Our customers are surveying offices, water authorities and university hydrography groups. They chart lakes, rivers and harbours, and today they hire a crewed boat for it. I'd like us to build a small autonomous catamaran that runs depth survey lines by itself, about 40 a year. It has to work ten hours on one charge at 4 km/h, and get home against a 1.5 m/s current. It also needs room for 3 kg of optional sensors. The depth must be taken directly under the position mark, within 10 mm in plan. That mark is a survey prism that sits on a 12 mm spigot, with a GNSS antenna on its 5/8 inch thread. The sounder's transducer is a 44 mm disc on an M16 stem, and the instruments together draw just under 30 W.

Two people bring it in an estate car, so no piece may be longer than 1.5 m, and it goes together on the bank without tools. Assembled, keep it under 1.1 m wide and 35 kg with the optional sensors, with a carrying handle on each side good for 250 N. It gets launched off beaches, so it should float in 200 mm of water and survive touching bottom without losing the transducer. Expect weed, sand, brackish harbour water, rain, spray and the odd quay wall. Charging mustn't mean opening a hull. One button must stop both drives, and I want a warning if water gets in.

It's a premium instrument: reliability and easy repair come before the last bit of cost, but it can't be a money pit. We're a small instrument workshop. Nobody here lays up fibre composites, and at this volume there's no money for injection moulding tools.

---

**What the brief comes down to**

Ready to launch I budget 27 kg, plus 3 kg of sensors, so 30 kg. Four cases size the structure and drive: ten hours at 4 km/h, full thrust against a current, a 5 g knock in handling (for tray and mast still to be worked out), and one carrier letting go, so that a single handle holds the boat.

**Power in the floats, instruments above the water**

Batteries in a central box would be easy to reach. But 7 kg would sit high, and each motor's 46 A would cross a plug that is undone on every bank. So each float holds its own packs, motor and controller. A pod between the floats holds the instruments, and one 8-pole cable runs to each float.

The floats stand 800 mm apart, which makes the boat 920 mm wide. Their waterplanes give a metacentric radius of about 2 × 0.13 m² × (0.4 m)² / 0.030 m³ = 1.4 m, ample for a mast that tops out 0.69 m above the keels.

The mast stands on the pod's centre, and the transducer hangs 6 mm behind that axis. Its face lies 72 mm above the keels, so the floats touch bottom first.

**Floats from a bought tube**

A moulded composite hull needs laminating, which we can't do. Each float is therefore a 964 mm length of oval phenolic laminate tube, 176 × 120 mm with a 2.5 mm wall, sawn, machined and painted. A round tube of equal area would be 152 mm wide and raise a bigger wave. Nose and tail are nylon (PA12), printed from powder, sealed and painted, since their double curves need no tool that way. A pressed EPDM bumper covers the nose's tip.

The tubes displace 2 × 0.964 m × 0.018 m² = 35 litres. With noses and tails I estimate 41, against 30 needed.

The tube's raw bore won't seal an O-ring. Routed laminate rings, bonded in the tube and on the caps, give a 3.5 mm cord a true gland 3 mm deep.

**Jets rather than propellers**

A propeller under the keel would meet the beach first and wind up weed. Each float has a waterjet behind a recessed keel grate with 6 mm slots. Unequal thrust steers: 55 N × 0.4 m = 22 N m, so there is no rudder.

- Thrust: a 28 mm nozzle at 9.4 m/s gives 1,000 × 0.000616 × 9.4² = 54.4 N standing still, taken as 55. At 1.5 m/s it is 46 N a jet, 91 N together.
- Motor: 900 rpm a volt means 0.0106 N m an ampere, so the 46 A limit gives 0.49 N m. At 12,000 rpm that is 616 W, within the motor's 700 W. The jet carries 256 W, so pump and duct must reach 42 % together. The coupling is rated 1 N m.
- Shaft: 8 mm stainless, about 185 mm from the rear bearing to a water-lubricated bush in the stator. Bare, it whirls near 27,000 rpm. Overhung without the bush, it would whirl near 9,700, below running speed.

Two lip seals with grease between them run on a hard-chromed track, and a weep hole lies between the seals and the ball bearings. The milled stainless impeller turns in a bronze liner with a 0.2 mm tip gap. Stator and nozzle are machined acetal. Water bled from behind the impeller cools a stainless jacket on the motor and touches no aluminium.

**Energy for ten hours**

Four 14.4 V, 17.5 Ah packs hold 1,008 Wh. At a mean 95 W they last 10.6 hours. The instruments take about 28 W, some 31 W with converter losses, which leaves about 64 W for both jets.

Each pack has its own 30 A fuse. The pod cable's plug also takes the charger, so the floats stay shut. The stop button breaks the enable line of both main switches.

**Beams that need no tools**

A welded frame would be stiffer but would take up more of the car. Two flat-oval 6063-T6 tubes, 45 × 20 × 2 mm, lie 326 mm apart on studs, with one knob at each crossing. The pair keeps the floats parallel, and the pod's saddles fit round the beams.

Held by one handle, the far float (about 10 kg) and the loaded pod (11 kg) put 61 N m on each beam. At the 12 mm stud hole the section modulus is 887 mm³, so the stress is 69 MPa, or 138 if the sudden release doubles it, against a yield of about 170.

The handle's stainless links then share 294 N. At the narrow root, 147 N × 34 mm / 48 mm³ = 104 MPa, half of yield; the jerk makes it 156, as only half of the load comes on suddenly.

**A pod that opens but keeps spray out**

Two shells are vacuum formed from 3 mm ASA over simple tools, one each for lid and belly. Six screws from below close a soft foam gasket, 4.5 mm thick, to a 2.7 mm stop. The side screws are 378 mm apart, so a 3 mm flange bonded inside each rim stiffens the flanks. More screws would do the same job but slow every service.

The instruments sit on a bent aluminium tray on four rubber buffers. Nylon saddles carry the pod on its beams, with aluminium sleeves taking the studs' preload.

**Building and servicing it**

Bulkheads and rails are bonded into a chassis on the bench, slid into the tube and fixed by injected epoxy. The complete jet then slides in from aft. Four grate screws and two tail screws hold it, so it comes out the same way. The loaded battery tray slides in from the front before the nose closes. A loop of slack lets the jet come out far enough to be unplugged, and the lid's leads allow it to be lifted 120 mm.

On the bank: beams on floats, pod on beams, six knobs, two plugs, mast and antennas.

**Check against the brief**

The model below still lacks the sensor bracket, wider anodised feet, skid, new drive pin and jet-room foam that are asked for here; all must be in before it is released.

- Ten hours at 4 km/h: to be tested. The packs allow 101 W, only 6 % above the 95 W assumed; the floats' drag must be measured.
- Home against 1.5 m/s: to be tested. The jets offer 91 N, almost a third of the boat's weight, but thrust falls as the packs empty.
- 3 kg of sensors: met for buoyancy (41 litres against 30) and for the tray (30 N amid its 326 mm span gives 11 MPa, against a yield of 160), missed for room. The instruments fill the tray, so sensors need a bracket above them that is still to be designed.
- Mass under 35 kg: 30 kg by estimate, to be weighed. Cables and paint may add two or three, which leaves two for bracket, wider feet, skid and foam.
- Longest piece under 1.5 m, width under 1.1 m: met, at 1,320 and 920 mm.
- No tools on the bank: met.
- Handles, 250 N: met for links and beams, by the 294 N case. Missed at the studs, which are still to be tested: over a foot 32 mm wide, 61 N m pulls one with 61 / 0.016 = 3.8 kN, more than a hand-tight knob gives, so the beam lifts off its foot and the boat may drop. Foot and link plate must reach further inboard, until the clamping force measured on such a knob exceeds twice that pull, for the jerk, and the deck is shown to bear it.
- Depth under the mark within 10 mm: to be tested. It is 6 mm as drawn and level. A lean of mast, lid or strut may use up the other 4 mm; it must be measured and shimmed. One degree of roll moves the antenna about 10 mm, which the autopilot's inertial data must correct.
- Fit of prism, antenna and transducer: met, by 12 mm spigot, 5/8 inch thread and 44.3 mm well.
- Afloat in 200 mm: draught is estimated at 120 to 130 mm, to be tested.
- Transducer safe on the bottom: met on flat ground, missed over stones; a lone stone between the floats can still reach it. A stainless skid that runs past the transducer on both sides, lower than its face but outside its sound beam, must take that knock; the strength of skid, strut and pod shell has to be worked out and the skid's wake tried for bubbles.
- Weed, sand and quay walls: to be tested.
- Brackish water: to be tested. The drive pin's 301 steel can pit and must become 316, and the feet must be anodised against the stainless links.
- Rain and spray: to be tested. The pod is vented and made for spray, not for immersion.
- Charging shut, one stop button: met.
- Leak warning: met, with a probe in each battery bay and jet room and a fifth on the pod's floor, where water that gets past a gasket would otherwise gather unseen. The power board joins the fifth to the port float's leak line, which spares the autopilot an input; a warning on that line can mean either.
- Cost: not costed.

Weak spots still open:

- A watertight bulkhead keeps a burst cooling hose away from the packs, but a fully flooded jet room, about 8 litres, still puts that float awash. The leak warning has to be obeyed, and foam round the jet must leave less room than the float's spare buoyancy.
- The sounder's streamlined body reaches 139 mm above the keels, so its back breaks the surface. Bubbles over the transducer need a trial; if they reach it, the strut must be longer.
- The rod antennas stand partly in the prism's view astern. A total station must be tried there, and the antennas moved if it loses the prism.

design.py (build123d, millimetres) builds the pieces and their assembly, and ends with product, the parts list, where each made piece names the folder of its shop programs. Its other words: bodies: what moves as one, the first standing still; joins: how the copies of a body hold; joints: a tree, each at 0 in the pose drawn; holds_by: the pair that keeps a setting, or hand, or load; cables: drawn only; order: each copy with the way it comes from, and how far; show: about six seconds of the product at work; carries: the load of its use; yearly: how many are made in a year; spec: the ratings, loads, sizes and flows of such a product; drives: what moves each axis; tools: tool points with their payload; balances: it walks, flies, swims or balances. Part 1 of 4:

FILE: design.py
"""Survey catamaran: two jet-driven floats, two cross beams and an instrument pod. x points aft, y to starboard."""
import functools
import math

from build123d import *


UP = (Align.CENTER, Align.CENTER, Align.MIN)
DOWN = (Align.CENTER, Align.CENTER, Align.MAX)
CUT, COMMON = Mode.SUBTRACT, Mode.INTERSECT
BOND = 0.15  # bond line round sintered pieces

# ---- Floats. Their own origin lies on the jet's axis, midway along the boat.
FLOAT_Y, FLOAT_W, FLOAT_WALL = 400, 120, 2.5
FLOAT_H = 176  # whole depth from keel to deck, partly under water
DECK = FLOAT_H / 2
DECK_R = FLOAT_W / 2
TUBE_FRONT, TUBE_REAR = -464, 500
NOSE_L, NOSE_FULLNESS, NOSE_TIP_Z, BUMPER_L, BUMPER_WALL = 202, (2.8, 1.55), 11, 70, 6
TAIL_ROWS = [(0, 120, 176), (14, 117, 172), (37, 103, 149), (60, 85, 116), (80, 71, 84), (98, 62, 63)]  # aft of the tube, width, height
CAP_WALL, CAP_FIT, CAP_SPIGOT, FOAM_BACK = 2.5, FLOAT_WALL + 0.3, 13, 15
MOUTH_AT, MOUTH_T, MOUTH_LAND, MOUTH_LEAD = 14, 20, 6, 1.5  # ring in each end of the tube: depth, length, its bore's inset, lead-in
SEAL_T, SEAL_FIT, SEAL_BORE, SEAL_LEAD = 15, MOUTH_LAND + 0.1, 11.5, 0.8  # ring on each cap: length, insets, lead-in
CAP_CORD, CAP_GLAND, CAP_GROOVE_W, CAP_GROOVE_Z = 3.5, 3, 4.7, 9  # one soft O-ring at 14 % squeeze, free after 7 mm
CAP_SCREW_IN, CAP_SCREW_ANGLE, PRY_ANGLE, PRY_SLOT = 7, 40, 75, (2, 14)
BULKHEAD_T, BULKHEAD_FIT, GLUE_W, GLUE_H, GLUE_HOLE = 10, FLOAT_WALL + 0.2, 4, 2, 3
HATCH_W, HATCH_H, HATCH_R, HATCH_LEAD, SILL = 90, 76, 4, 1.5, -46  # window in each bulkhead but the aft one; its lintel keeps the packs down
NOTCH_W, NOTCH_TOP, SOCKET_Z, BUSH_AT, BUSH_HOLE, LIMBER_Z, LIMBER_D = 44, 52, 64, (34, 42), 16, -76, 8
RAIL_D, RAIL_Y, RAIL_TOP, RAIL_POCKET = 12, 22, SILL + 2, 5
BAY_GLANDS, BAY_VENT = [(-11, -68), (11, -68), (0, -46)], (0, 40)  # in the aft bulkhead
DOME_X, DOME_L, DOME_R, DOME_RISE, DOME_WALL = 256, 94, 28, 2, 3
GLAND_X, GLAND_Z, DECK_HOLE_X, DECK_HOLE_D, VENT_X = 222, DECK + 17, 250, 14, 277
GILL_PITCH, GILL_SLANT = 16, 40
CABLE_WAY_R, CABLE_BEND = 4.5, DECK_HOLE_X - GLAND_X - 8
VENT_HOLE, VENT_PATCH, VENT_STEM = 5, (19, 0.3), 12
PORT_WASHER, PORT_SET, LID_WASHER, LID_SET = (17, 12, 3), 2.3, (9.5, 5, 1.5), 1.2  # sealing washers, free and squeezed

# ---- Waterjet, all of it under water or inside the float
PUMP_X = TUBE_REAR + TAIL_ROWS[-1][0]
PUMP_BORE, TIP_GAP, JET_D, PUMP_PCD = 40.4, 0.2, 28, 53
DUCT_KNEE, DUCT_R, DUCT_SLOPE, DUCT_WALL = 545, 150, 35, 3
GRATE_X, GRATE_Z, GRATE_L, GRATE_W, GRATE_R, GRATE_T, GRATE_SCREWS = 400, 9 - DECK, 110, 52, 6, 2, (96, 40)
GRATE_SLOTS, GRATE_SLOT_W, GRATE_PITCH, MOUTH_X = (44, 66, 72, 66, 44), 6, 8.5, 385
SOLE_Z, SOLE_WEDGE, SOLE_SIZE, SOLE_T, SOLE_PLATE_T, KEEL_SEAT_T, KEEL_FRAME = -59, 8, (128, 72, 20), 4, 3, 5, (132, 72, 18)
SOLE_RING, CORD, GROOVE_W, GROOVE_H = (116, 60, 14), 3, 4, 2.4  # the O-ring's line; it is stretched 3 % round the groove's inner wall
SOLE_PORT, SOLE_BOLT_D, SOLE_PEGS, PEG_D = (11.5, 65), 6, [(-38, -20), (38, 20)], 4  # the port's middle and length
INTAKE_L, INTAKE_W, INTAKE_R = GRATE_L + 6, GRATE_W + 6, GRATE_R + 3
FIN_X, FIN_T, FIN_Z, FORK_X, FORK_W, FORK_Z = (476, 513), 4, -72, (503, 516), 14, -60
LINER_D, LINER_L, LINER_PROUD, BLEED_X, BLEED_HOLES = 44, 40, 4, 594, 4
LINER_X = PUMP_X + LINER_PROUD - LINER_L
IMPELLER_X, HUB_D, HUB_L, BLADES, BLADE_PITCH, BLADE_H, BLADE_ARC = 570, 16, 20, 3, 45, 10, 16
IMPELLER_D = PUMP_BORE - 2 * TIP_GAP
PIN_D, PIN_L, PIN_SLOT_W, PIN_SLOT_H = 2, 14, 2.2, 4
STATOR_L, STATOR_SEAT, VANES, VANE_T, VANE_R, BUSH_D, BUSH_L, NOZZLE_L, NOZZLE_SEAT = 16, 4.2, 5, 2, 2.2, 8, 10, 40, 4
HOUSING_X, HOUSING_D, HOUSING_L, COLLAR_D, COLLAR_T = 408, 22, 33, 34, 3
BEARING_D, BEARING_W, LIP_SEAL_D, LIP_SEAL_W, LIP_SEAL_AT = 16, 5, 14, 4, (21, 27.5)  # 625 bearings; 8 x 14 x 4 seals, packed with grease between them
WEEP_AT, WEEP_D = 18.5, 2.5  # what passes the seals drips into the bilge, ahead of the bearings
SHAFT_X, SHAFT_END, SHAFT_D, JOURNAL_D, SEAT_D, TAIL_JOURNAL_D = 391, 610.5, 8, 5, 6, 3.95
TRACK_D, TRACK_L = 7.95, 19  # under the seals: ground, then hard-chromed up to 8
MOUNT_W, MOUNT_H, MOUNT_L, MOUNT_WALL, MOUNT_BORE, MOUNT_R = 64, 48, 46, 12, 32, 4
MOUNT_SCREWS, MOUNT_WINDOW, MOUNT_WINDOW_R, MOUNT_WINDOW_Z, MOUNT_TAPS = (52, 20), (16, 24), 4.5, 28, (34, 16)
MOTOR_X = HOUSING_X - MOUNT_L
MOTOR_D, MOTOR_L, MOTOR_PCD, MOTOR_PILOT = 40, 70, 25, 12  # face of a 40 mm inrunner: four M3 on 25
COUPLING_X, COUPLING_L, SPACER_L = 378, 24, 6
BEARING_X, BEARING_STACK = (HOUSING_X, HOUSING_X + BEARING_W + SPACER_L), 2 * BEARING_W + SPACER_L
TRANSOM_X, BLEED = PUMP_X - 20, Vector(BLEED_X, 0, LINER_D / 2 + 3)
FEED_BARB, DRAIN_BARB, HOSE, HOSE_ON, CLIP_W = (552, 0, 41), (536, 33, 10), (8, 5), 11, 5
NIPPLE_D, NIPPLE_BORE, NIPPLE_COLLAR, NIPPLE_L = 6, 3, 14, 34
JACKET_X, JACKET_L, JACKET_D, JACKET_PORTS, JACKET_Y, ELBOW_REACH = 298, 54, 47, [(-1, 8), (1, 46)], 38, 17  # ports: side, place along it

# ---- Float electrics
XT90, XT90_L, XT90_GRIP, XT90_IN = (22, 10.4, 3.5), 22, 16, 12  # section, the socket's length, the plug's body and nose
PLATE_L, PLATE_W, PLATE_T, PLATE_R = 240, 70, 5, 5
PLATE_X, PLATE_Z = HOUSING_X - PLATE_L / 2, MOUNT_H / 2
ESC_X, SWITCH_X, FLOAT_BOARD_X = 330, 262, 212
ESC_SIZE, SWITCH_SIZE, FUSE_SIZE = (64, 40, 22), (44, 36, 16), (40, 22, 16)
ESC_EARS, SWITCH_EARS = [(x, y) for x in (-24, 24) for y in (-25, 25)], [(0, -23), (0, 23)]
EAR_T, STANDOFF_D, STANDOFF_L, BOARD_T, BOARD_EDGE, BOARD_R = 3, 4.2, 10, 1.6, 5, 3
FLOAT_BOARD, POWER_BOARD = (76, 56), (120, 90)
PACK_SIZE, PACK_X = (200, 74, 62), (-295, -78)
SLED_L, SLED_W, SLED_H, SLED_T, SLED_TAB, SLED_LOCK = 456, 79, 26, 1.5, (30, 22), 13
SKI_NECK, SKI_L, SKI_TIP, SKI_ANGLE = 4, 36, 24, 15  # the tray's tapered end, turned up
PULL_L, PULL_W, PULL_R, PULL_WINDOW = 36, 54, 10, (27, 36, 3)  # its handle; the locking tab is folded down out of the window
STRAP_W, STRAP_T, STRAP_PITCH, STRAP_LAP, PAD, PAD_T, PACK_JACK = 25, 1.5, 110, 70, (82, 70), 3, (80, 16, 10)
PROBE_SIZE = (22, 10, 5)
STRAP_X = [x + k * STRAP_PITCH / 2 for x in PACK_X for k in (-1, 1)]

# ---- Beams, feet and handles
POD_X, BEAM_PITCH = -42, 326
BEAM_X = (POD_X - BEAM_PITCH / 2, POD_X + BEAM_PITCH / 2)
BEAM_W, BEAM_H, BEAM_WALL, BEAM_L, PLUG_HEAD = 45, 20, 2, 832, 8
CORE_L = 40
FOOT_L, FOOT_W, FOOT_H, FOOT_R = 46, 32, 7, 3
BLOCK_L, BLOCK_W, BLOCK_H, BLOCK_R, BLOCK_TAP = 30, 44, 24, 2, 16
BLOCK_SCREW_Y, BLOCK_SCREW_Z, BLOCK_SCREW_TAP = 16, 71, 12
BULKHEAD_X = (TUBE_FRONT + MOUTH_AT + MOUTH_T, BEAM_X[0] + BLOCK_L / 2, 0)  # their front faces
AFT_BULKHEAD_X = BEAM_X[1] - BLOCK_L / 2 - BULKHEAD_T
RAIL_L, RAIL_Z = AFT_BULKHEAD_X + RAIL_POCKET - BULKHEAD_X[0], RAIL_TOP - RAIL_D / 2
STUD_D, STUD_BODY, STUD_LONG, STUD_SHORT, STUD_FLATS, STUD_FLAT_H = 12, 19.5, 28, 10.5, 10, 8
STUD_CONE = (14.5, 18)  # leads the beam on
STUD_LAND = 2  # plain shank under the shoulder, which sets the O-ring past the sleeve's lead-in
LINK_T, LINK_R, LINK_W, LINK_SLOPE, LINK_SLOT, LINK_SLOT_UP = 4, 4, 18, 45, (14, 7), 1
HANDLE_L, HANDLE_D, HANDLE_WALL, HANDLE_RISE, HANDLE_COLLAR = 212, 20, 2, 41, 4
GRIP_D, GRIP_GROOVES, GRIP_PITCH, GRIP_DEPTH = 27, 8, 19, 1.4
GRIP_L = HANDLE_L - 2 * HANDLE_COLLAR
LINK_REACH = (BEAM_PITCH - HANDLE_L) / 2
KNOB_D, KNOB_H = 46, 16
BEAM_Z = FLOAT_H + FOOT_H + LINK_T + BEAM_H / 2

# ---- Pod. Its own origin lies in the middle of the seam.
POD_Z, POD_A, POD_B, LID_RISE, BELLY_RISE = FLOAT_H + 117, 398, 205, 107.5, 100.5  # half axes of the two ellipsoids
CROWN, CROWN_BLEND = 0.26, 0.42  # the flat crown and the end of its blend, as parts of the half axes
FLARE_A, FLARE_B, FLARE_H = 6, 17, 22
RIM_A, RIM_B, TRIM_DEPTH = 409, 223, 4
TRIM_ROWS = [(-5, 1.2), (-2.5, 2.3), (0, 2.6), (3, 2), (5.2, 0.4)]  # the bead round the rim: height, and how far it stands out
SHEET_T, SHELL_T = 3, 2.6  # the sheet, and what forming leaves of it
GASKET_T, GASKET_SET, GASKET_W = 4, 2.7, 5  # closed-cell foam, free and squeezed
POD_GASKET_T = 4.5  # the lid's gasket is thicker, and extra soft: 25 kPa at most for a quarter of its height
RIM_FLANGE_OUT, RIM_FLANGE_IN, RIM_FLANGE_BEVEL, RIM_FLANGE_HOLE = (400.5, 215.5), (376, 180), 2.5, 17  # half axes; the bevel lies in the shell's flare
STAND, DOUBLER_T = GASKET_SET + SHELL_T, 3  # mast and strut seat through gasket and shell on a doubler
SEAM = GASKET_SET / 2
LID_SCREW_X, LID_SCREW_DROP, WELL_BORE, WELL_HOLE = (-238, 140), 28, 10, 13
BOW_SCREW_X, STERN_SCREW_X, FRAME_T = -325, 362, 16
FRAME_FOOT = SEAM + SHEET_T + BOND  # frames and wells end on the rim flanges
WELL_D, WELL_TOP, WELL_SEAT, WELL_FLOOR, WELL_BOND, LID_POST_D = 22, -FRAME_FOOT, -9.5, 4, 0.3, 12
SOCKET_X, SOCKET_DROP = 77, 33
CAMERA_X, CAMERA_Z, HOOD_D, WINDOW_D, WINDOW_T, BEZEL = -398, 26, 28, 18, 2, (26, 15)
HOOD_HOLE, HOOD_HOLE_TILT, HOOD_STUB, CAMERA_D = 24, 16, 17, 14
LEAD_X, DATA_X, POD_VENT_X, POD_PROBE_X = 65, 98, 84, -75
BUTTONS_AT, BUTTON_TRAVEL = [(-20, 186), (40, 186)], 2  # stop button and power switch on the starboard flank
AERIALS, SEAT_HOLE, SEAT_H = [(316, 0), (268, -93)], 22, 15
LONG_AERIAL_L = 560
SADDLE_WINDOW, SADDLE_TOP, SADDLE_BOSS, BUFFER_Y, BUFFER_H = (58, 176, 10), 21, 15, 70, 15
STUD_SLEEVE_D, STUD_SLEEVE_BORE, STUD_FLANGE, STUD_FLANGE_T = 14, 8.5, (24, 26, 4), 4
STUD_LEAD_L, STUD_LEAD_ANGLE, STUD_LEAD_R = 1.4, 20, 0.2  # the sleeve's lead-in for the O-ring, with rounded edges, to ISO 3601-2
STUD_MOUTH_R = STUD_SLEEVE_BORE / 2 + STUD_LEAD_L * math.tan(math.radians(STUD_LEAD_ANGLE))
TRAY_L, TRAY_W, TRAY_T, TRAY_LIP, TRAY_HOLE = 430, 240, 2, 14, 30
TRAY_Z = BEAM_Z + BEAM_H / 2 + SADDLE_TOP + BUFFER_H - POD_Z
UNITS = {  # size and place on the tray
    "Computer": ((130, 90, 42), (-85, 62)), "GNSS receiver": ((130, 90, 34), (85, 62)), "Echo sounder": ((110, 76, 32), (-85, -62)),
    "Autopilot": ((44, 84, 16), (-188, 0)), "Network unit": ((44, 90, 24), (188, 0)), "Handset receiver": ((44, 24, 14), (-100, -3))}
POWER_BOARD_AT = (85, -62)
STRUT_CHORD, STRUT_T, STRUT_HEAD, STRUT_SCREWS, STRUT_X = 104, 24, (124, 46, 12), (96, 26), 6
STRUT_BOSS, KEEL_PLATE, MAST_PLATE = 11, (132, 84, 30), (82, 48)
SOUNDER_X, SOUNDER_R = (-76, 5, 156), 33  # nose, widest place and tail of the sounder's body
SOUNDER_DROP, PUCK_D, PUCK_H, STEM_D = 88, 44, 22, 16
MAST_FLANGE_D, MAST_FLANGE_H, MAST_NECK_D, MAST_BASE_H, MAST_STUB, MAST_SHOULDER_D = 43, 11, 30, 16, 21, 28
WHEEL_D, WHEEL_H, POST_D, POST_H, POST_STUB = 40, 11, 25, 51, 20
SPIGOT_D, SPIGOT_L, SPIGOT_GROOVE, SPIGOT_WAIST = 12, 40, 28, (4.5, 6)  # the 12 mm survey spigot of a prism pole
PRISM_LIFT, PRISM_WAIST, PRISM_GLASS, PRISM_H, PRISM_R, PRISM_TURN = 12, 72, 29, 140, 29, -103
PRISM_BOSS, GUARD_DISC, GNSS_TURN = 35, 12, -18
GUARD_RIM = [(39, 0), (41, 1.5), (41, 5), (39.5, 6.5), (39.5, 8.5), (38, 9.5), (38, 11), (37, GUARD_DISC)]  # the stepped rim of the prism's discs
GUARD_EAR, GUARD_EAR_TURN = (42, 4, 2.2, 9), -15  # two sighting tips: their middle, both radii, length
SURVEY_THREAD = (15.875, 2.309)  # 5/8 inch, 11 threads an inch
TNC_THREAD = (11.11, 0.907)  # 7/16 inch, 28 threads an inch
N_THREAD = (15.875, 1.058)  # 5/8 inch, 24 threads an inch

# ---- Turned outlines as (radius, z), rising along the axis
SHAFT_L, SHOULDER = SHAFT_END - SHAFT_X, HOUSING_X + BEARING_STACK - SHAFT_X
SHAFT_SEAT, SHAFT_THREAD = IMPELLER_X - SHAFT_X, (IMPELLER_X + HUB_L - 3 - SHAFT_X, PUMP_X + 2 - SHAFT_X)
SHAFT_PIN = SHAFT_SEAT + 2.5
SHAFT_FRONT = [(2, 0), (JOURNAL_D / 2, 0.5), (JOURNAL_D / 2, SHOULDER), (3.5, SHOULDER), (TRACK_D / 2, SHOULDER + 1.5)]
SHAFT_TRACK = [(TRACK_D / 2, SHOULDER + TRACK_L), (SHAFT_D / 2, SHOULDER + TRACK_L)]
SHAFT_REAR = [(SHAFT_D / 2, SHAFT_SEAT), (SEAT_D / 2 - 0.01, SHAFT_SEAT), (SEAT_D / 2 - 0.01, SHAFT_THREAD[1] - 1),
              (TAIL_JOURNAL_D / 2, SHAFT_THREAD[1]), (TAIL_JOURNAL_D / 2, SHAFT_L - 0.5), (1.5, SHAFT_L)]
SPACER_OUT, SPACER_IN = [(3.7, 0), (4, 0.3), (4, SPACER_L - 0.3), (3.7, SPACER_L)], [(2.55, 0), (2.55, SPACER_L)]
SLEEVE_OUT, SLEEVE_IN = [(7.65, 0), (7.95, 0.3), (7.95, SPACER_L - 0.3), (7.65, SPACER_L)], [(6.5, 0), (6.5, SPACER_L)]
HOUSING_OUT = [(COLLAR_D / 2 - 0.5, -COLLAR_T), (COLLAR_D / 2 - 0.02, 0.5 - COLLAR_T), (COLLAR_D / 2 - 0.02, 0), (HOUSING_D / 2, 0), (HOUSING_D / 2, HOUSING_L - 1), (HOUSING_D / 2 - 1, HOUSING_L)]
BEARING_SEAT = [(BEARING_D / 2 + 0.4, -COLLAR_T), (BEARING_D / 2, 0.4 - COLLAR_T), (BEARING_D / 2, BEARING_STACK), (LIP_SEAL_D / 2 + 0.2, BEARING_STACK)]
SEAL_SEAT = [(LIP_SEAL_D / 2, BEARING_STACK + 0.8), (LIP_SEAL_D / 2, LIP_SEAL_AT[1] + LIP_SEAL_W), (5, LIP_SEAL_AT[1] + LIP_SEAL_W), (5, HOUSING_L)]
CIRCLIP_GROOVE = (16.8, 1.1)  # DIN 472 for a bore of 16
LINER_OUT = [(LINER_D / 2 - 0.5, 0), (LINER_D / 2, 0.5), (LINER_D / 2, LINER_L - 1), (LINER_D / 2 - 0.5, LINER_L)]
LINER_IN = [(PUMP_BORE / 2 + 0.4, 0), (PUMP_BORE / 2, 0.8), (PUMP_BORE / 2, LINER_L - 0.8), (PUMP_BORE / 2 + 0.4, LINER_L)]
LINER_GROOVE = (LINER_D / 2 - 0.8, BLEED_X - LINER_X - 2, 4)  # root radius, start and width: gathers the bleed holes, however the liner is turned
NIPPLE_OUT = [(2.3, 0), (3, 4), (2.5, 4), (2.5, NIPPLE_COLLAR - 2), (4.5, NIPPLE_COLLAR - 2), (4.5, NIPPLE_COLLAR), (NIPPLE_D / 2, NIPPLE_COLLAR), (NIPPLE_D / 2, NIPPLE_L - 0.5), (NIPPLE_D / 2 - 0.5, NIPPLE_L)]
HUB_OUT = [(HUB_D / 2 - 1, 0), (HUB_D / 2, 1), (HUB_D / 2, HUB_L - 1), (HUB_D / 2 - 1, HUB_L)]
STATOR_R = 30.5
STATOR_OUT = [(STATOR_R, 0), (STATOR_R, STATOR_L), (23, STATOR_L), (23, STATOR_L + 2), (HUB_D / 2, STATOR_L + 2), (2.5, STATOR_L + 14)]
STATOR_IN = [(23.2, 0), (23.2, 2), (LINER_D / 2 + 0.03, 2), (LINER_D / 2 + 0.03, STATOR_SEAT)]
BUSH_OUT = [(BUSH_D / 2 + 0.045, 0), (BUSH_D / 2 + 0.045, BUSH_L - 0.8), (BUSH_D / 2 - 0.3, BUSH_L)]
BUSH_IN = [(2.4, 0), (2, 0.4), (2, BUSH_L)]
NOZZLE_OUT = [(STATOR_R, 0), (STATOR_R, NOZZLE_SEAT + 2), (24.5, 17), (21, 28), (19.5, NOZZLE_L - 2), (17.5, NOZZLE_L)]
NOZZLE_IN = [(23.05, 0), (23.05, 2), (PUMP_BORE / 2, 2), (JET_D / 2, NOZZLE_L - 8), (JET_D / 2, NOZZLE_L)]
STUD_R, STUD_RELIEF = STUD_D / 2 - 0.1, (3.1, 2.5)
STUD_GROOVE_Z = -STUD_LAND - STUD_RELIEF[1]  # the long thread's relief; in the pod it holds the O-ring, which is greased and fitted over a thimble
STUD_LOW = [(3, -STUD_LONG), (4, 1 - STUD_LONG), (4, 0), (STUD_R - 0.3, 0), (STUD_R, 0.3)]
STUD_HIGH = [(STUD_R, STUD_CONE[0]), (4, STUD_CONE[1]), (4, STUD_BODY + STUD_SHORT - 1), (3, STUD_BODY + STUD_SHORT)]
HANDLE_END_OUT = [(12, 0), (13, 1), (13, HANDLE_COLLAR), (HANDLE_D / 2 - HANDLE_WALL - 0.05, HANDLE_COLLAR), (HANDLE_D / 2 - HANDLE_WALL - 0.05, 19), (7, 20)]
MAST_BASE_LOW = [(9, -MAST_STUB), (10, 1 - MAST_STUB), (10, -STAND), (MAST_SHOULDER_D / 2, -STAND), (MAST_SHOULDER_D / 2, 0), (MAST_FLANGE_D / 2, 0)]
MAST_BASE_HIGH = [(MAST_FLANGE_D / 2, MAST_FLANGE_H - 2), (MAST_FLANGE_D / 2 - 2, MAST_FLANGE_H), (MAST_NECK_D / 2, MAST_FLANGE_H), (MAST_NECK_D / 2, MAST_BASE_H - 0.5), (MAST_NECK_D / 2 - 0.5, MAST_BASE_H)]
MAST_RELIEF, POST_RELIEF, MAST_TAP = (9, 3), (4.8, 3.5), 23
WHEEL_OUT = [(WHEEL_D / 2 - 1.5, 0), (WHEEL_D / 2, 1.5), (WHEEL_D / 2, WHEEL_H - 1.5), (WHEEL_D / 2 - 1.5, WHEEL_H)]
WHEEL_IN = [(10.5, 0), (10, 0.5), (10, WHEEL_H - 0.5), (10.5, WHEEL_H)]
POST_LOW = [(4.8, -POST_STUB), (6, 1.2 - POST_STUB), (6, 0), (9.6, 0), (9.96, 1), (9.96, WHEEL_H), (POST_D / 2, WHEEL_H)]
POST_HIGH = [(POST_D / 2, POST_H - 2), (POST_D / 2 - 2, POST_H), (SPIGOT_D / 2 - 0.02, POST_H), (SPIGOT_D / 2 - 0.02, POST_H + SPIGOT_L - 1), (SPIGOT_D / 2 - 1, POST_H + SPIGOT_L)]


# ---- Sketches and bodies that several pieces share
def half_section(outer, inner=None):
    """What is revolved about Z: the outer line, and the bore's line or the axis."""
    with BuildSketch(Plane.XZ) as s:
        Polygon(*outer, *reversed(inner or [(0, outer[0][1]), (0, outer[-1][1])]), align=None)
    return s.sketch


def oval(x, inset=0, w=FLOAT_W, h=FLOAT_H, z=0):
    """A float's section at x."""
    with BuildSketch(Plane.YZ.offset(x)) as s:
        with Locations((0, z)):
            SlotOverall(h - 2 * inset, w - 2 * inset, rotation=90)
    return s.sketch


def flat_oval(z, inset):
    """The tube's section, for the pieces that are cut from sheet."""
    with BuildSketch(Plane.XY.offset(z)) as s:
        SlotOverall(FLOAT_H - 2 * inset, FLOAT_W - 2 * inset, rotation=90)
    return s.sketch


def rounded(plane, w, h, r):
    with BuildSketch(plane) as s:
        RectangleRounded(w, h, r)
    return s.sketch


def grid(w, h):
    return [(x * w / 2, y * h / 2) for x in (-1, 1) for y in (-1, 1)]


def circle_of(d, count=4, start=45):
    return [(d / 2 * math.cos(a), d / 2 * math.sin(a)) for k in range(count) for a in [math.radians(start + k * 360 / count)]]


def facing(point, way):
    """A place whose z points along way."""
    return Plane(origin=point, z_dir=way).location


def aft(x, y=0, z=0):
    return Plane(origin=(x, y, z), x_dir=(0, 1, 0), z_dir=(1, 0, 0)).location


def fore(x, y=0, z=0):
    return Plane(origin=(x, y, z), x_dir=(0, -1, 0), z_dir=(-1, 0, 0)).location


def under(x, y, z):
    return Location((x, y, z), (180, 0, 0))


def lifted(places, z):
    return [place * Pos(0, 0, z) for place in places]


def spread(place, points, z=0):
    return [place * Pos(x, y, z) for x, y in points]


def round_bilge(x, angle, sunk=0):
    """Two places on the tube's outside, at an angle to each side of the keel."""
    return [Location((x, 0, DECK_R - DECK), (180 + side * angle, 0, 0)) * Pos(0, 0, DECK_R - sunk) for side in (-1, 1)]


def cap_screws(x, sunk=0):
    """The two screws through the tube's bilge into a nose or tail."""
    return round_bilge(x, CAP_SCREW_ANGLE, sunk)


def nose_body(start, end, inset=0):
    """The ogive between two distances ahead of the tube, less a wall."""
    p, q = NOSE_FULLNESS
    sections, length = [], NOSE_L - inset
    first, last = (math.asin(min(d / length, 0.998)) for d in (start, end))
    for k in range(9):
        u = math.sin(first + (last - first) * k / 8)
        size = (1 - u ** p) ** (1 / q)
        sections.append(oval(-u * length, 0, (FLOAT_W - 2 * inset) * size, (FLOAT_H - 2 * inset) * size, NOSE_TIP_Z * (1 - size)))
    return Solid.make_loft([s.wire() for s in sections])


def duct(d):
    """The intake's path from the pump down through the keel, at a diameter."""
    with BuildPart() as p:
        with BuildLine(Plane.XZ):
            Line((PUMP_X, 0), (DUCT_KNEE, 0))
            knee = JernArc((DUCT_KNEE, 0), (-1, 0), DUCT_R, DUCT_SLOPE)
            PolarLine(knee @ 1, 150, 180 + DUCT_SLOPE)
        with BuildSketch(Plane.YZ.offset(PUMP_X)):
            Circle(d / 2)
        sweep()
    return p.part


SOLE = Plane(Pos(GRATE_X, 0, SOLE_Z) * Rot(0, SOLE_WEDGE, 0))  # rises forward, so that the jet meets its seal only in the last 4 mm
DUCT_SOLE, FRAME_TOP = SOLE.offset(SOLE_PLATE_T + BOND), SOLE.offset(-KEEL_SEAT_T - BOND)
GRATE_BOLTS = [under(GRATE_X + x, y, GRATE_Z) for x, y in grid(*GRATE_SCREWS)]
SOLE_BOLTS = grid(GRATE_SCREWS[0] / math.cos(math.radians(SOLE_WEDGE)), GRATE_SCREWS[1])
SOLE_INSERTS = [under(GRATE_X + x, y, SOLE_Z + SOLE_PLATE_T + 0.6 - x * math.tan(math.radians(SOLE_WEDGE))) for x, y in grid(*GRATE_SCREWS)]
BARBS = [facing(FEED_BARB, BLEED - FEED_BARB), aft(*DRAIN_BARB)]
CAPS = [Location((TUBE_FRONT, 0, 0)), Location((TUBE_REAR, 0, 0), (0, 0, 180))]  # x runs into the tube
BLEEDS = [facing((x, y, BLEED_X - LINER_X), (x, y, 0)) for x, y in circle_of(LINER_D, BLEED_HOLES, 0)]
WEEP = facing((*circle_of(HOUSING_D)[3], WEEP_AT), (1, -1, 0))  # in the housing's frame, down and to one side
BLOCK_SCREWS = [(side * BLOCK_SCREW_Y, BLOCK_SCREW_Z) for side in (-1, 1)]
RAILS = [(side * RAIL_Y, RAIL_Z) for side in (-1, 1)]
BONDED_X = (BULKHEAD_X[1], AFT_BULKHEAD_X)  # the bulkheads that are bonded through the tube's wall
GLUE_PORTS = [place for x in BONDED_X for place in (Location((x + BULKHEAD_T / 2, 0, DECK)), under(x + BULKHEAD_T / 2, 0, -DECK))]  # under the feet and in the keel


def crown_height(rise):
    """Outer height of a pod shell over its lip's underside: the ellipsoid, eased into a flat crown."""
    root = math.sqrt(1 - CROWN_BLEND ** 2)
    return rise * (root + CROWN_BLEND / root * (CROWN_BLEND - CROWN) / 2)


def shell_row(rise, t):
    """Half length, half width and height of a shell's outside at the latitude t."""
    size, z, root = math.cos(t), rise * math.sin(t), math.sqrt(1 - CROWN_BLEND ** 2)
    if size < CROWN_BLEND:
        z = crown_height(rise) - (crown_height(rise) - rise * root) * ((size - CROWN) / (CROWN_BLEND - CROWN)) ** 2
    flare = max(1 - z / FLARE_H, 0) ** 2
    return POD_A * size + FLARE_A * flare, POD_B * size + FLARE_B * flare, z


@functools.cache
def pod_body(rise, inset=0):
    """A pod shell's dome as a solid, inset from its outside; it runs a little below the lip."""
    rings = []
    for t in [math.radians(d) for d in (-1.5, 1.5, 4.5, 8, 12, 17, 23, 30, 37, 44, 51, 58, 63, 67, 71)] + [math.acos(CROWN)]:
        (a, b, z), (a1, b1, z1), (a0, b0, z0) = shell_row(rise, t), shell_row(rise, t + 1e-4), shell_row(rise, t - 1e-4)
        along, across = math.atan2(z1 - z0, a0 - a1), math.atan2(z1 - z0, b0 - b1)
        drop = math.cos(across)
        shorter = (1 - drop * math.cos(along)) / math.sin(along) if along > 1e-3 else 0
        rings.append(Wire.make_ellipse(a - inset * shorter, b - inset * math.sin(across), Plane.XY.offset(z - inset * drop)))
    return Solid.make_loft(rings)


def lid(inset=0):
    """The upper dome in the pod's frame."""
    return pod_body(LID_RISE, inset).moved(Location((0, 0, SEAM)))


def belly(inset=0):
    return pod_body(BELLY_RISE, inset).moved(under(0, 0, -SEAM))


def on_belly(x, drop, side):
    """A place on the lower shell's flank, with z along the outward normal."""
    y = side * POD_B * math.sqrt(1 - (x / POD_A) ** 2 - (drop / BELLY_RISE) ** 2)
    return facing((x, y, -drop - SEAM), (x / POD_A ** 2, y / POD_B ** 2, -drop / BELLY_RISE ** 2))


def on_lid(x, y):
    return Vector(x, y, SEAM + LID_RISE * math.sqrt(1 - (x / POD_A) ** 2 - (y / POD_B) ** 2))


def lid_screw(x, side):
    """A lid screw's axis at the seam's height, with x pointing outward."""
    y = on_belly(x, LID_SCREW_DROP, side).position.Y
    return Plane(origin=(x, y, 0), x_dir=(x / POD_A ** 2, y / POD_B ** 2, 0), z_dir=(0, 0, 1)).location


ROOF, KEEL = SEAM + crown_height(LID_RISE), -SEAM - crown_height(BELLY_RISE)
LID_SCREWS = [lid_screw(x, side) for x in LID_SCREW_X for side in (-1, 1)] + [lid_screw(x, 0) for x in (BOW_SCREW_X, STERN_SCREW_X)]
BUTTONS = [facing(p, (p.X / POD_A ** 2, p.Y / POD_B ** 2, (p.Z - SEAM) / LID_RISE ** 2)) for p in (on_lid(*at) for at in BUTTONS_AT)]
SOCKETS = [on_belly(SOCKET_X, SOCKET_DROP, side) for side in (-1, 1)]
SEATS = [Location(on_lid(*at) + (0, 0, 1)) for at in AERIALS]
STRUT_HOLES = [(STRUT_X + x, y) for x, y in grid(*STRUT_SCREWS)]
BEAM_TOP = BEAM_Z + BEAM_H / 2 - POD_Z


# ---- Float shell
def make_float_tube():
    with BuildPart() as p:
        extrude(oval(TUBE_FRONT), TUBE_REAR - TUBE_FRONT)
        extrude(oval(TUBE_FRONT, FLOAT_WALL), TUBE_REAR - TUBE_FRONT, mode=CUT)
        extrude(rounded(Plane(origin=(GRATE_X, 0, -DECK)), INTAKE_L, INTAKE_W, INTAKE_R), 14, mode=CUT)  # intake
        for x, d in [(BEAM_X[0], 8.5), (BEAM_X[1], 8.5), (DECK_HOLE_X, DECK_HOLE_D), (VENT_X, VENT_HOLE)]:
            with Locations((x, 0, DECK)):
                Hole(d / 2, 8)
        with Locations(*GLUE_PORTS):
            Hole(GLUE_HOLE / 2, 6)
        with Locations(*cap_screws(TUBE_FRONT + CAP_SCREW_IN), *cap_screws(TUBE_REAR - CAP_SCREW_IN)):
            Hole(2.25, 6)
    return p.part


def make_mouth_ring():
    """Gives the cap's O-ring a machined bore, inboard of the screw holes, and a lead-in of 30 degrees."""
    with BuildPart() as p:
        extrude(flat_oval(0, FLOAT_WALL + BOND), -MOUTH_T)
        extrude(flat_oval(0, MOUTH_LAND), -MOUTH_T, mode=CUT)
        loft([flat_oval(0, MOUTH_LAND - MOUTH_LEAD), flat_oval(-MOUTH_LEAD / math.tan(math.radians(30)), MOUTH_LAND)], ruled=True, mode=CUT)
    return p.part


def make_seal_ring():
    """Bonded on a cap's sleeve: the machined groove for its O-ring."""
    low = CAP_GROOVE_Z - CAP_GROOVE_W / 2
    with BuildPart() as p:
        extrude(flat_oval(0, SEAL_FIT), SEAL_T)
        chamfer(p.edges().group_by(Axis.Z)[-1], SEAL_LEAD)
        extrude(flat_oval(0, SEAL_BORE), SEAL_T, mode=CUT)
        extrude(flat_oval(low, 0) - flat_oval(low, MOUTH_LAND + CAP_GLAND), CAP_GROOVE_W, mode=CUT)
    return p.part


def cap_spigot():
    """What nose and tail have inside the tube: a spigot with two blind screw bosses, and a sleeve for the seal ring."""
    with BuildPart() as p:
        extrude(oval(0, CAP_FIT), CAP_SPIGOT)
        chamfer(p.edges().group_by(Axis.X)[-1], 1)
        extrude(oval(CAP_SPIGOT, SEAL_BORE + BOND), SEAL_T)
        extrude(oval(0, MOUTH_LAND), CAP_SPIGOT - 3, mode=CUT)
        extrude(oval(0, SEAL_BORE + CAP_WALL), CAP_SPIGOT + SEAL_T, mode=CUT)
        with Locations(*cap_screws(CAP_SCREW_IN, 5)):
            Cylinder(5.5, 10, align=DOWN)
        with Locations(*cap_screws(CAP_SCREW_IN)):
            Hole(2.5, 12.5)
    return p.part


def cap_cuts():
    """Opens a cap's shoulder, and cuts two slots in its seam in which a turned screwdriver draws it off its seal."""
    with BuildPart() as p:
        extrude(oval(0, MOUTH_LAND), -8)
        with Locations(*round_bilge(0, PRY_ANGLE, FLOAT_WALL)):
            Box(*PRY_SLOT, 5, align=(Align.MAX, Align.CENTER, Align.MIN))
    return p.part


def nose_hollow():
    bumper = NOSE_L - BUMPER_L
    with BuildPart() as p:
        add(nose_body(5, bumper - 9, CAP_WALL))
        add(nose_body(bumper - 12, NOSE_L, BUMPER_WALL + CAP_WALL))
    return p.part


def make_nose():
    bumper = NOSE_L - BUMPER_L
    with BuildPart() as p:
        add(nose_body(1, bumper))
        loft([oval(-1, 0.05), oval(0, 0.8)], ruled=True)  # the seam's edge
        add(nose_body(bumper - 8, NOSE_L, BUMPER_WALL))  # stub for the bumper
        add(nose_hollow(), mode=CUT)
        add(cap_cuts(), mode=CUT)
        add(cap_spigot())
    return p.part


def make_nose_foam():
    with BuildPart() as p:
        add(nose_hollow())
        split(bisect_by=Plane.YZ.offset(-FOAM_BACK), keep=Keep.BOTTOM)
    return p.part


def make_bumper():
    with BuildPart() as p:
        add(nose_body(NOSE_L - BUMPER_L, NOSE_L))
        add(nose_body(NOSE_L - BUMPER_L - 8, NOSE_L, BUMPER_WALL), mode=CUT)
    return p.part


def make_tail():
    feed, drain = BARBS
    with BuildPart() as bosses:
        with Locations(*lifted(BARBS, NIPPLE_COLLAR)):  # cooling water leaves behind the impeller and returns through the flank
            Cylinder(NIPPLE_D, NIPPLE_L, align=UP)
        with Locations(aft(TRANSOM_X)):
            Cylinder(LINER_D / 2 + DUCT_WALL + 0.5, LINER_L, align=DOWN, mode=CUT)
        with Locations((FORK_X[0], 0, FORK_Z)):  # the fork that clocks the duct by its fin
            Box(FORK_X[1] - FORK_X[0], FORK_W, DECK, align=(Align.MIN, Align.CENTER, Align.MAX))
            Box(FORK_X[1] - FORK_X[0], FIN_T + 2 * BOND, FORK_Z - FIN_Z + 1, align=(Align.MIN, Align.CENTER, Align.MAX), mode=CUT)
        loft([oval(TUBE_REAR + x, 1, w, h) for x, w, h in TAIL_ROWS], mode=COMMON)
    with BuildPart() as p:
        loft([oval(TUBE_REAR + max(x, 1.5), 0, w, h) for x, w, h in TAIL_ROWS])
        extrude(oval(TUBE_REAR, 1), 2)  # the seam's groove
        loft([oval(min(TUBE_REAR + max(x, 6) - x / 40, TRANSOM_X), CAP_WALL, w, h) for x, w, h in TAIL_ROWS[:-1]], mode=CUT)
        add(cap_cuts().moved(CAPS[1]), mode=CUT)
        add(cap_spigot().moved(CAPS[1]))
        add(bosses.part)
        with Locations(*BARBS):
            Cylinder(NIPPLE_D / 2 + BOND, NIPPLE_L + 0.5, align=UP, mode=CUT)
        with Locations(feed):
            Cylinder(NIPPLE_BORE / 2, (BLEED - FEED_BARB).length, align=UP, mode=CUT)
        with Locations(BLEED + (0, 0, 2)):
            Cylinder(2, 8, align=DOWN, mode=CUT)
        with Locations(drain):
            Cylinder(2, PUMP_X - DRAIN_BARB[0], align=UP, mode=CUT)  # wider than the nipple's bore, so that grit cannot lodge
        with Locations(aft(PUMP_X)):
            Hole(LINER_D / 2 + 0.1, PUMP_X - LINER_X)
            with Locations(*circle_of(PUMP_PCD)):
                Hole(2, 7.5)
    return p.part


def make_hose_nipple():
    with BuildPart() as p:
        revolve(half_section(NIPPLE_OUT), Axis.Z)
        Hole(NIPPLE_BORE / 2)
    return p.part


# ---- The chassis in each float, built on the bench and slid in dry
def hatch():
    with BuildSketch() as s:
        with Locations((0, SILL)):
            Rectangle(HATCH_W, HATCH_H, align=(Align.CENTER, Align.MIN))
            Rectangle(NOTCH_W, NOTCH_TOP - SILL, align=(Align.CENTER, Align.MIN))
        fillet(s.vertices(), HATCH_R)
    return s.sketch


def socket_slot():
    """Takes the battery socket in the front bulkhead."""
    return rounded(Plane(origin=(0, SOCKET_Z, 0)), XT90[0] + 2 * BOND, XT90[1] + 2 * BOND, XT90[2] + BOND)


def glue_channel():
    """The groove round a bulkhead's rim, out to the tube's bore."""
    top = (GLUE_W - BULKHEAD_T) / 2
    with BuildPart() as p:
        extrude(flat_oval(top, FLOAT_WALL) - flat_oval(top, FLOAT_WALL + GLUE_H), -GLUE_W)
    return p.part


def bulkhead_blank():
    with BuildPart() as p:
        extrude(flat_oval(0, BULKHEAD_FIT), -BULKHEAD_T)
        add(glue_channel(), mode=CUT)
    return p.part


BULKHEAD_HOLES = [(RAILS, RAIL_D + 0.2), ([BUSH_AT], BUSH_HOLE), (BLOCK_SCREWS, 4.5), ([(0, LIMBER_Z)], LIMBER_D)]
LOCK_Z = RAIL_TOP - SLED_LOCK


def make_bulkhead():
    with BuildPart() as p:
        add(bulkhead_blank())
        extrude(hatch(), -BULKHEAD_T, mode=CUT)
        chamfer(p.faces().sort_by(Axis.Z)[-1].inner_wires()[0].edges(), HATCH_LEAD)
        extrude(socket_slot(), -BULKHEAD_T, mode=CUT)
        for places, d in BULKHEAD_HOLES + [([(0, LOCK_Z)], 5)]:
            with Locations(*places):
                Hole(d / 2)
    return p.part


def make_aft_bulkhead():
    """Watertight: it parts the battery bay from the jet's room and its hoses."""
    with BuildPart() as p:
        add(bulkhead_blank())
        with Locations(*RAILS):
            Hole(RAIL_D / 2 + 0.1, RAIL_POCKET)
        with Locations(*BAY_GLANDS, BAY_VENT):
            Hole(6)
        with Locations(*BLOCK_SCREWS):
            Hole(2.25)
    return p.part


def make_bulkhead_bond():
    """Epoxy, injected at the keel until it shows at the deck."""
    with BuildPart() as p:
        add(glue_channel())
        with Locations(*[facing((0, side * (DECK - 0.1), -BULKHEAD_T / 2), (0, side, 0)) for side in (-1, 1)]):
            Cylinder(GLUE_HOLE / 2, FLOAT_WALL + 1, align=DOWN)
    return p.part


def make_battery_rail():
    with BuildPart() as p:
        Cylinder(RAIL_D / 2, RAIL_L, align=UP)
    return p.part


BLOCK_TAPS = [aft(BLOCK_L / 2, y, z - DECK + FLOAT_WALL) for y, z in BLOCK_SCREWS]


def make_backing_block():
    with BuildPart() as p:
        extrude(rounded(Plane.XY, BLOCK_L, BLOCK_W, BLOCK_R), -BLOCK_H)
        with Locations(aft(0, 0, FLOAT_WALL - DECK_R)):
            Cylinder(DECK_R - FLOAT_WALL, BLOCK_L + 2, mode=COMMON)
        Hole(4, BLOCK_TAP)  # blind, so that no water follows the thread
        Hole(3.4, BLOCK_TAP + 3)
        with Locations(*BLOCK_TAPS):
            Hole(2, BLOCK_SCREW_TAP)
            Hole(1.65, BLOCK_SCREW_TAP + 3)
    return p.part


# ---- Cable dome
def cable_way(r):
    with BuildSketch(Plane.YZ.offset(GLAND_X + 8)) as s:
        with Locations((0, GLAND_Z)):
            Circle(r)
    return s.sketch


def make_dome():
    knee = Axis((GLAND_X + 8, 0, GLAND_Z - CABLE_BEND), (0, 1, 0))
    with BuildPart() as p:
        for inset, mode in ((0, Mode.ADD), (DOME_WALL, CUT)):
            with BuildSketch(Plane(origin=(DOME_X, 0, DECK + DOME_RISE))):
                Ellipse(DOME_L / 2 - inset, DOME_R - inset)
                split(bisect_by=Plane.XZ)
            revolve(axis=Axis((0, 0, DECK + DOME_RISE), (1, 0, 0)), mode=mode)
        with BuildSketch(Plane.XZ.offset(8)):
            with Locations((DOME_X - 2, DECK + 10)), GridLocations(GILL_PITCH, 0, 4, 1):
                SlotOverall(17, 1.6, rotation=-90 + GILL_SLANT)
        gills = extrude(amount=DOME_R, mode=CUT)
        mirror(gills, Plane.XZ, mode=CUT)
        with Locations(aft(GLAND_X, 0, GLAND_Z)):
            Cylinder(9.5, 13, align=UP)
            Cylinder(10, 20, align=DOWN, mode=CUT)
        with Locations((GLAND_X + 4, 0, DECK - 4)):
            Box(DECK_HOLE_X - GLAND_X + 6, 16, 21, align=(Align.MIN, Align.CENTER, Align.MIN))  # spine round the cable's way
        revolve(cable_way(CABLE_WAY_R + DOME_WALL), knee, 90)
        extrude(oval(DOME_X - DOME_L, -BOND), 2 * DOME_L, mode=CUT)
        with Locations((DECK_HOLE_X, 0, DECK - FLOAT_WALL)):
            Cylinder(DECK_HOLE_D / 2 - BOND, 6, align=UP)
        revolve(cable_way(CABLE_WAY_R), knee, 95, mode=CUT)
        with Locations(fore(GLAND_X, 0, GLAND_Z)):
            Cylinder(6.1, 9, align=DOWN, mode=CUT)
        with Locations(facing((DOME_X + 12, 0, DECK - 5.5), (0, 1, 0))):
            Cylinder(2, DOME_L, mode=CUT)  # drains that keep the vent dry
    return p.part


# ---- Waterjet
def make_keel_frame():
    """Bonded into the keel's opening by its spigot: carries the grate below and the seal's seat above."""
    with BuildPart() as spigot:
        extrude(rounded(Plane(origin=(GRATE_X, 0, -DECK)), INTAKE_L - 2 * BOND, INTAKE_W - 2 * BOND, INTAKE_R - BOND), 14)
        extrude(oval(GRATE_X - KEEL_FRAME[0]), 2 * KEEL_FRAME[0], mode=COMMON)
    with BuildPart() as p:
        extrude(rounded(Plane(origin=(GRATE_X, 0, -DECK)), *KEEL_FRAME), 40)
        extrude(oval(GRATE_X - KEEL_FRAME[0], FLOAT_WALL + BOND), 2 * KEEL_FRAME[0], mode=COMMON)
        add(spigot.part)
        split(bisect_by=FRAME_TOP, keep=Keep.BOTTOM)
        with Locations(*spread(FRAME_TOP.location, SOLE_PEGS)):
            Cylinder(PEG_D / 2 - BOND, 2 * SOLE_PLATE_T)
        add(duct(PUMP_BORE), mode=CUT)
        extrude(rounded(Plane(origin=(GRATE_X, 0, GRATE_Z)), GRATE_L + 1, GRATE_W + 1, GRATE_R + 0.5), -10, mode=CUT)
        with Locations(*GRATE_BOLTS):
            Hole(2.5, 30)
    return p.part


def sole_port():
    with BuildSketch() as s:
        with Locations((SOLE_PORT[0], 0)):
            Ellipse(SOLE_PORT[1] / 2, PUMP_BORE / 2)
    return s.sketch

def sole_plate(t):
    """A flat laminate face round the intake and its four screws, under z = 0."""
    with BuildPart() as p:
        extrude(rounded(Plane.XY, *SOLE_SIZE), -t)
        extrude(sole_port(), -t, mode=CUT)
        for places, d in ((SOLE_BOLTS, SOLE_BOLT_D), (SOLE_PEGS, PEG_D)):
            with Locations(*places):
                Hole(d / 2)
    return p.part


def sole_line(out):
    length, width, r = SOLE_RING
    return rounded(Plane.XY, length + 2 * out, width + 2 * out, r + out)


def make_keel_seat():
    """Holds the O-ring in a groove that opens upward. It is bonded with the jet screwed home, and so lies true to the sole."""
    with BuildPart() as p:
        add(sole_plate(KEEL_SEAT_T))
        extrude(sole_line(GROOVE_W - CORD / 2) - sole_line(-CORD / 2), -GROOVE_H, mode=CUT)
    return p.part


def make_sole_plate():
    return sole_plate(SOLE_PLATE_T)


def make_intake_duct():
    """The jet's body: the sole, the duct with the fin that clocks it in the tail, and the seat of bearings and motor."""
    with BuildPart() as p:
        add(duct(PUMP_BORE + 2 * DUCT_WALL))
        extrude(rounded(DUCT_SOLE, *SOLE_SIZE), SOLE_T)
        with Locations(*lifted(SOLE_INSERTS, 2)):
            Cylinder(5.5, 14.5, align=DOWN)
        extrude(rounded(Plane.YZ.offset(HOUSING_X), MOUNT_W, MOUNT_H - 6, MOUNT_R), 13)
        with Locations(aft(HOUSING_X)):
            Cylinder(HOUSING_D / 2 + DUCT_WALL, HOUSING_L + 7, align=UP)
            Cylinder(SHAFT_D / 2 + 1 + DUCT_WALL, 80, align=UP)
        with BuildSketch(Plane.XZ):  # web
            with Locations((HOUSING_X + 1, 0)):
                Rectangle(SOLE_SIZE[0] / 3, -GRATE_Z, align=(Align.MIN, Align.MAX))
        extrude(amount=FIN_T / 2, both=True)
        with Locations(aft(LINER_X - 4)):
            Cylinder(LINER_D / 2 + DUCT_WALL, LINER_L, align=UP)
        split(bisect_by=DUCT_SOLE, keep=Keep.TOP)
        split(bisect_by=Plane.YZ.offset(TRANSOM_X - BOND), keep=Keep.BOTTOM)
        with Locations((FIN_X[0], 0, FIN_Z)):
            Box(FIN_X[1] - FIN_X[0], FIN_T, -FIN_Z - PUMP_BORE / 2, align=(Align.MIN, Align.CENTER, Align.MIN))
        chamfer(p.faces().filter_by(Axis.X).filter_by_position(Axis.X, FIN_X[1] - 1, FIN_X[1] + 1).edges().filter_by(Axis.Z), 1)
        with Locations(*spread(DUCT_SOLE.location, SOLE_PEGS)):
            Cylinder(PEG_D / 2 - BOND, 2 * SOLE_PLATE_T - 1)
        add(duct(PUMP_BORE), mode=CUT)
        with Locations(aft(TRANSOM_X)):
            CounterSinkHole(LINER_D / 2 + 0.1, LINER_D / 2 + 0.8, TRANSOM_X - LINER_X, 90)
        with Locations(fore(HOUSING_X)):
            CounterSinkHole(HOUSING_D / 2 + BOND, HOUSING_D / 2 + 0.9, HOUSING_L + 0.5, 90)
            Cylinder(SHAFT_D / 2 + 1, 90, align=DOWN, mode=CUT)
            with Locations(*grid(*MOUNT_SCREWS)):
                Hole(2.5, 10.5)
        with Locations(aft(HOUSING_X) * WEEP):
            Hole(WEEP_D, DUCT_WALL + 1)
        with Locations(*lifted(SOLE_INSERTS, 1)):
            Hole(2.5, 10.5)
    return p.part


def make_grate():
    with BuildPart() as p:
        with BuildSketch():
            RectangleRounded(GRATE_L, GRATE_W, GRATE_R)
            for k, length in enumerate(GRATE_SLOTS, -2):
                with Locations((MOUTH_X - GRATE_X, k * GRATE_PITCH)):
                    SlotOverall(length, GRATE_SLOT_W, mode=CUT)
            with Locations(*grid(*GRATE_SCREWS)):
                Circle(2.25, mode=CUT)
        extrude(amount=GRATE_T)
    return p.part


def groove(root, low, width):
    return half_section([(root + 3, low), (root + 3, low + width)], [(root, low), (root, low + width)])


def make_bearing_housing():
    """Bonded into the duct on a dummy shaft that the liner centres. Seals and bearings all go in from the front."""
    with BuildPart() as p:
        revolve(half_section(HOUSING_OUT, BEARING_SEAT + SEAL_SEAT), Axis.Z)
        Cylinder(CIRCLIP_GROOVE[0] / 2, CIRCLIP_GROOVE[1], align=DOWN, mode=CUT)
        with Locations(WEEP):
            Hole(WEEP_D / 2, 6)
    return p.part


def make_shaft():
    with BuildPart() as p:
        revolve(half_section(SHAFT_FRONT + SHAFT_TRACK + SHAFT_REAR), Axis.Z)
        with Locations(aft(0, 0, SHAFT_PIN)):
            Hole(PIN_D / 2)
    return p.part


def make_shaft_spacer():
    with BuildPart() as p:
        revolve(half_section(SPACER_OUT, SPACER_IN), Axis.Z)
    return p.part


def make_bearing_spacer():
    with BuildPart() as p:
        revolve(half_section(SLEEVE_OUT, SLEEVE_IN), Axis.Z)
    return p.part


def make_liner():
    with BuildPart() as p:
        revolve(half_section(LINER_OUT, LINER_IN), Axis.Z)
        revolve(groove(*LINER_GROOVE), Axis.Z, mode=CUT)
        with Locations(*BLEEDS):
            Hole(1.5, 4)
    return p.part


def make_impeller():
    with BuildSketch(Plane.XY.offset((HUB_L - BLADE_H) / 2)) as root:
        with BuildLine():
            inner, outer = CenterArc((0, 0), HUB_D / 2 - 1, 0, BLADE_ARC), CenterArc((0, 0), IMPELLER_D / 2, 0, BLADE_ARC)
            Line(inner @ 0, outer @ 0)
            Line(inner @ 1, outer @ 1)
        make_face()
    blade = Solid.extrude_linear_with_rotation(root.sketch.face(), (0, 0, (HUB_L - BLADE_H) / 2), (0, 0, BLADE_H), 360 * BLADE_H / BLADE_PITCH)
    with BuildPart() as p:
        revolve(half_section(HUB_OUT), Axis.Z)
        with PolarLocations(0, BLADES):
            add(blade)
        Hole(SEAT_D / 2)
        Box(HUB_D + 2, PIN_SLOT_W, PIN_SLOT_H, align=UP, mode=CUT)
    return p.part


def stator_windows():
    with BuildSketch() as s:
        Circle(PUMP_BORE / 2)
        Circle(HUB_D / 2, mode=CUT)
        with PolarLocations(PUMP_BORE / 3, VANES):
            Rectangle(PUMP_BORE / 2, VANE_T, mode=CUT)
        fillet(s.vertices(), VANE_R)
    return s.sketch


def make_stator():
    with BuildPart() as p:
        revolve(half_section(STATOR_OUT, STATOR_IN + [(0, STATOR_SEAT), (0, STATOR_OUT[-1][1])]), Axis.Z)
        Hole(BUSH_D / 2, STATOR_SEAT + BUSH_L)
        Hole(1.5)  # lets water through the bush
        extrude(stator_windows(), STATOR_L + 3, mode=CUT)
        with Locations(*circle_of(PUMP_PCD)):
            Hole(1.7)
    return p.part


def make_stator_bush():
    with BuildPart() as p:
        revolve(half_section(BUSH_OUT, BUSH_IN), Axis.Z)
    return p.part


def make_nozzle():
    with BuildPart() as p:
        revolve(half_section(NOZZLE_OUT, NOZZLE_IN), Axis.Z)
        with Locations((0, 0, NOZZLE_L)), Locations(*circle_of(PUMP_PCD)):
            CounterBoreHole(1.7, 4.5, NOZZLE_L - NOZZLE_SEAT)
    return p.part


MOUNT_TAP_AT = [(x, MOUNT_WINDOW_Z + z) for x, z in grid(*MOUNT_TAPS)]


def make_motor_mount():
    with BuildPart() as p:
        extrude(rounded(Plane.XY, MOUNT_W, MOUNT_H, MOUNT_R), MOUNT_L)
        with Locations((0, 0, MOUNT_L)):
            CounterBoreHole(MOUNT_BORE / 2, COLLAR_D / 2, COLLAR_T, MOUNT_L - MOUNT_WALL)
        Hole(MOTOR_PILOT / 2)
        with Locations(*circle_of(MOTOR_PCD)):
            Hole(1.7)
        with Locations(*grid(*MOUNT_SCREWS)):
            Hole(2.25)
        extrude(rounded(Plane(origin=(0, MOUNT_H / 2, MOUNT_WINDOW_Z), x_dir=(1, 0, 0), z_dir=(0, -1, 0)), *MOUNT_WINDOW, MOUNT_WINDOW_R), 12, mode=CUT)  # for the coupling's key
        for x, z in MOUNT_TAP_AT:
            with Locations(facing((x, MOUNT_H / 2, z), (0, 1, 0))):
                Hole(2, 9)
                Hole(1.65, 12)
    return p.part


def board_holes(size):
    return grid(size[0] - 2 * BOARD_EDGE, size[1] - 2 * BOARD_EDGE)


PLATE_BOLTS = [(MOTOR_X + z - PLATE_X, y) for y, z in MOUNT_TAP_AT]
PLATE_TAPS = [(at + x - PLATE_X, y) for at, ears in ((ESC_X, ESC_EARS), (SWITCH_X, SWITCH_EARS)) for x, y in ears]
PLATE_STANDOFFS = [(FLOAT_BOARD_X + x - PLATE_X, y) for x, y in board_holes(FLOAT_BOARD)]


def make_cooling_plate():
    with BuildPart() as p:
        extrude(rounded(Plane.XY, PLATE_L, PLATE_W, PLATE_R), PLATE_T)
        for places, d in ((PLATE_BOLTS, 4.5), (PLATE_TAPS, 3), (PLATE_STANDOFFS, STANDOFF_D)):
            with Locations(*places):
                Hole(d / 2)
    return p.part


def make_board(size):
    with BuildPart() as p:
        extrude(rounded(Plane.XY, *size, BOARD_R), BOARD_T)
        with Locations(*board_holes(size)):
            Hole(1.6)
    return p.part


def make_float_board():
    return make_board(FLOAT_BOARD)


def make_power_board():
    return make_board(POWER_BOARD)


def channel(length, width, height, t):
    """A bent channel along X from 0, its underside at z = 0, inner radius t."""
    with BuildPart() as p:
        with BuildSketch(Plane.YZ):
            with Locations((0, height)):
                RectangleRounded(width, 2 * height, 2 * t)
                RectangleRounded(width - 2 * t, 2 * (height - t), t, mode=CUT)
                Rectangle(width, height, align=(Align.CENTER, Align.MIN), mode=CUT)
        extrude(amount=length)
    return p.part


SLED_SLOTS, SLED_SLOT = [x - BULKHEAD_X[0] for x in STRAP_X], (STRAP_W + 2, 7)
SLED_FLOOR = SLED_W - 4 * SLED_T


def sled_pull():
    """The floor's front end, ahead of the sides."""
    with BuildSketch() as s:
        with Locations((SLED_T, 0)):
            RectangleRounded(2 * PULL_L, PULL_W, PULL_R)
            RectangleRounded(2 * PULL_WINDOW[0], *PULL_WINDOW[1:], mode=CUT)
        split(bisect_by=Plane.YZ.offset(SLED_T), keep=Keep.BOTTOM)
    return s.sketch


def sled_ski(plane):
    with BuildSketch(plane) as s:
        Polygon((0, -SLED_FLOOR / 2), (SKI_L, -SKI_TIP / 2), (SKI_L, SKI_TIP / 2), (0, SLED_FLOOR / 2), align=None)
        fillet(s.vertices().group_by(Axis.X)[-1], 8)
    return s.sketch


def make_battery_tray():
    t, (tab_w, tab_h) = SLED_T, SLED_TAB
    knee = Vector(SLED_L + SKI_NECK, 0, 2 * t)
    with BuildPart() as p:
        add(channel(SLED_L - t, SLED_W, SLED_H, t).moved(Location((t, 0, 0))))
        extrude(sled_pull(), t, dir=(0, 0, 1))
        with BuildSketch(Plane.YZ.offset(t)):
            Rectangle(tab_w, t, align=(Align.CENTER, Align.MIN))
        revolve(axis=Axis((t, 0, -t), (0, -1, 0)), revolution_arc=90)
        with Locations((-t / 2, 0, -t)):
            Box(t, tab_w, tab_h - t, align=DOWN)
        with Locations(aft(0, 0, -SLED_LOCK)):
            Hole(2.75, 2 * t)
        with Locations((SLED_L, 0, 0)):
            Box(SKI_NECK, SLED_FLOOR, t, align=(Align.MIN, Align.CENTER, Align.MIN))
        with BuildSketch(Plane.YZ.offset(knee.X)):
            Rectangle(SLED_FLOOR, t, align=(Align.CENTER, Align.MIN))
        revolve(axis=Axis(knee, (0, -1, 0)), revolution_arc=SKI_ANGLE)
        extrude(sled_ski(Plane(Pos(knee) * Rot(0, -SKI_ANGLE, 0) * Pos(0, 0, -2 * t))), t)
        with Locations(*[(x, side * SLED_W / 2, 0) for x in SLED_SLOTS for side in (-1, 1)]):
            Box(SLED_SLOT[0], 2 * SLED_SLOT[1], 2 * SLED_SLOT[1], mode=CUT)
    return p.part


# ---- Feet, handles and beams
def make_foot():
    with BuildPart() as p:
        extrude(rounded(Plane.XY.offset(FOOT_H), FOOT_L, FOOT_W, FOOT_R), -FOOT_H - 3)
        with Locations(aft(0, 0, -DECK_R)):
            Cylinder(DECK_R, FOOT_L + 2, mode=CUT)
        Hole(4.25)
    return p.part
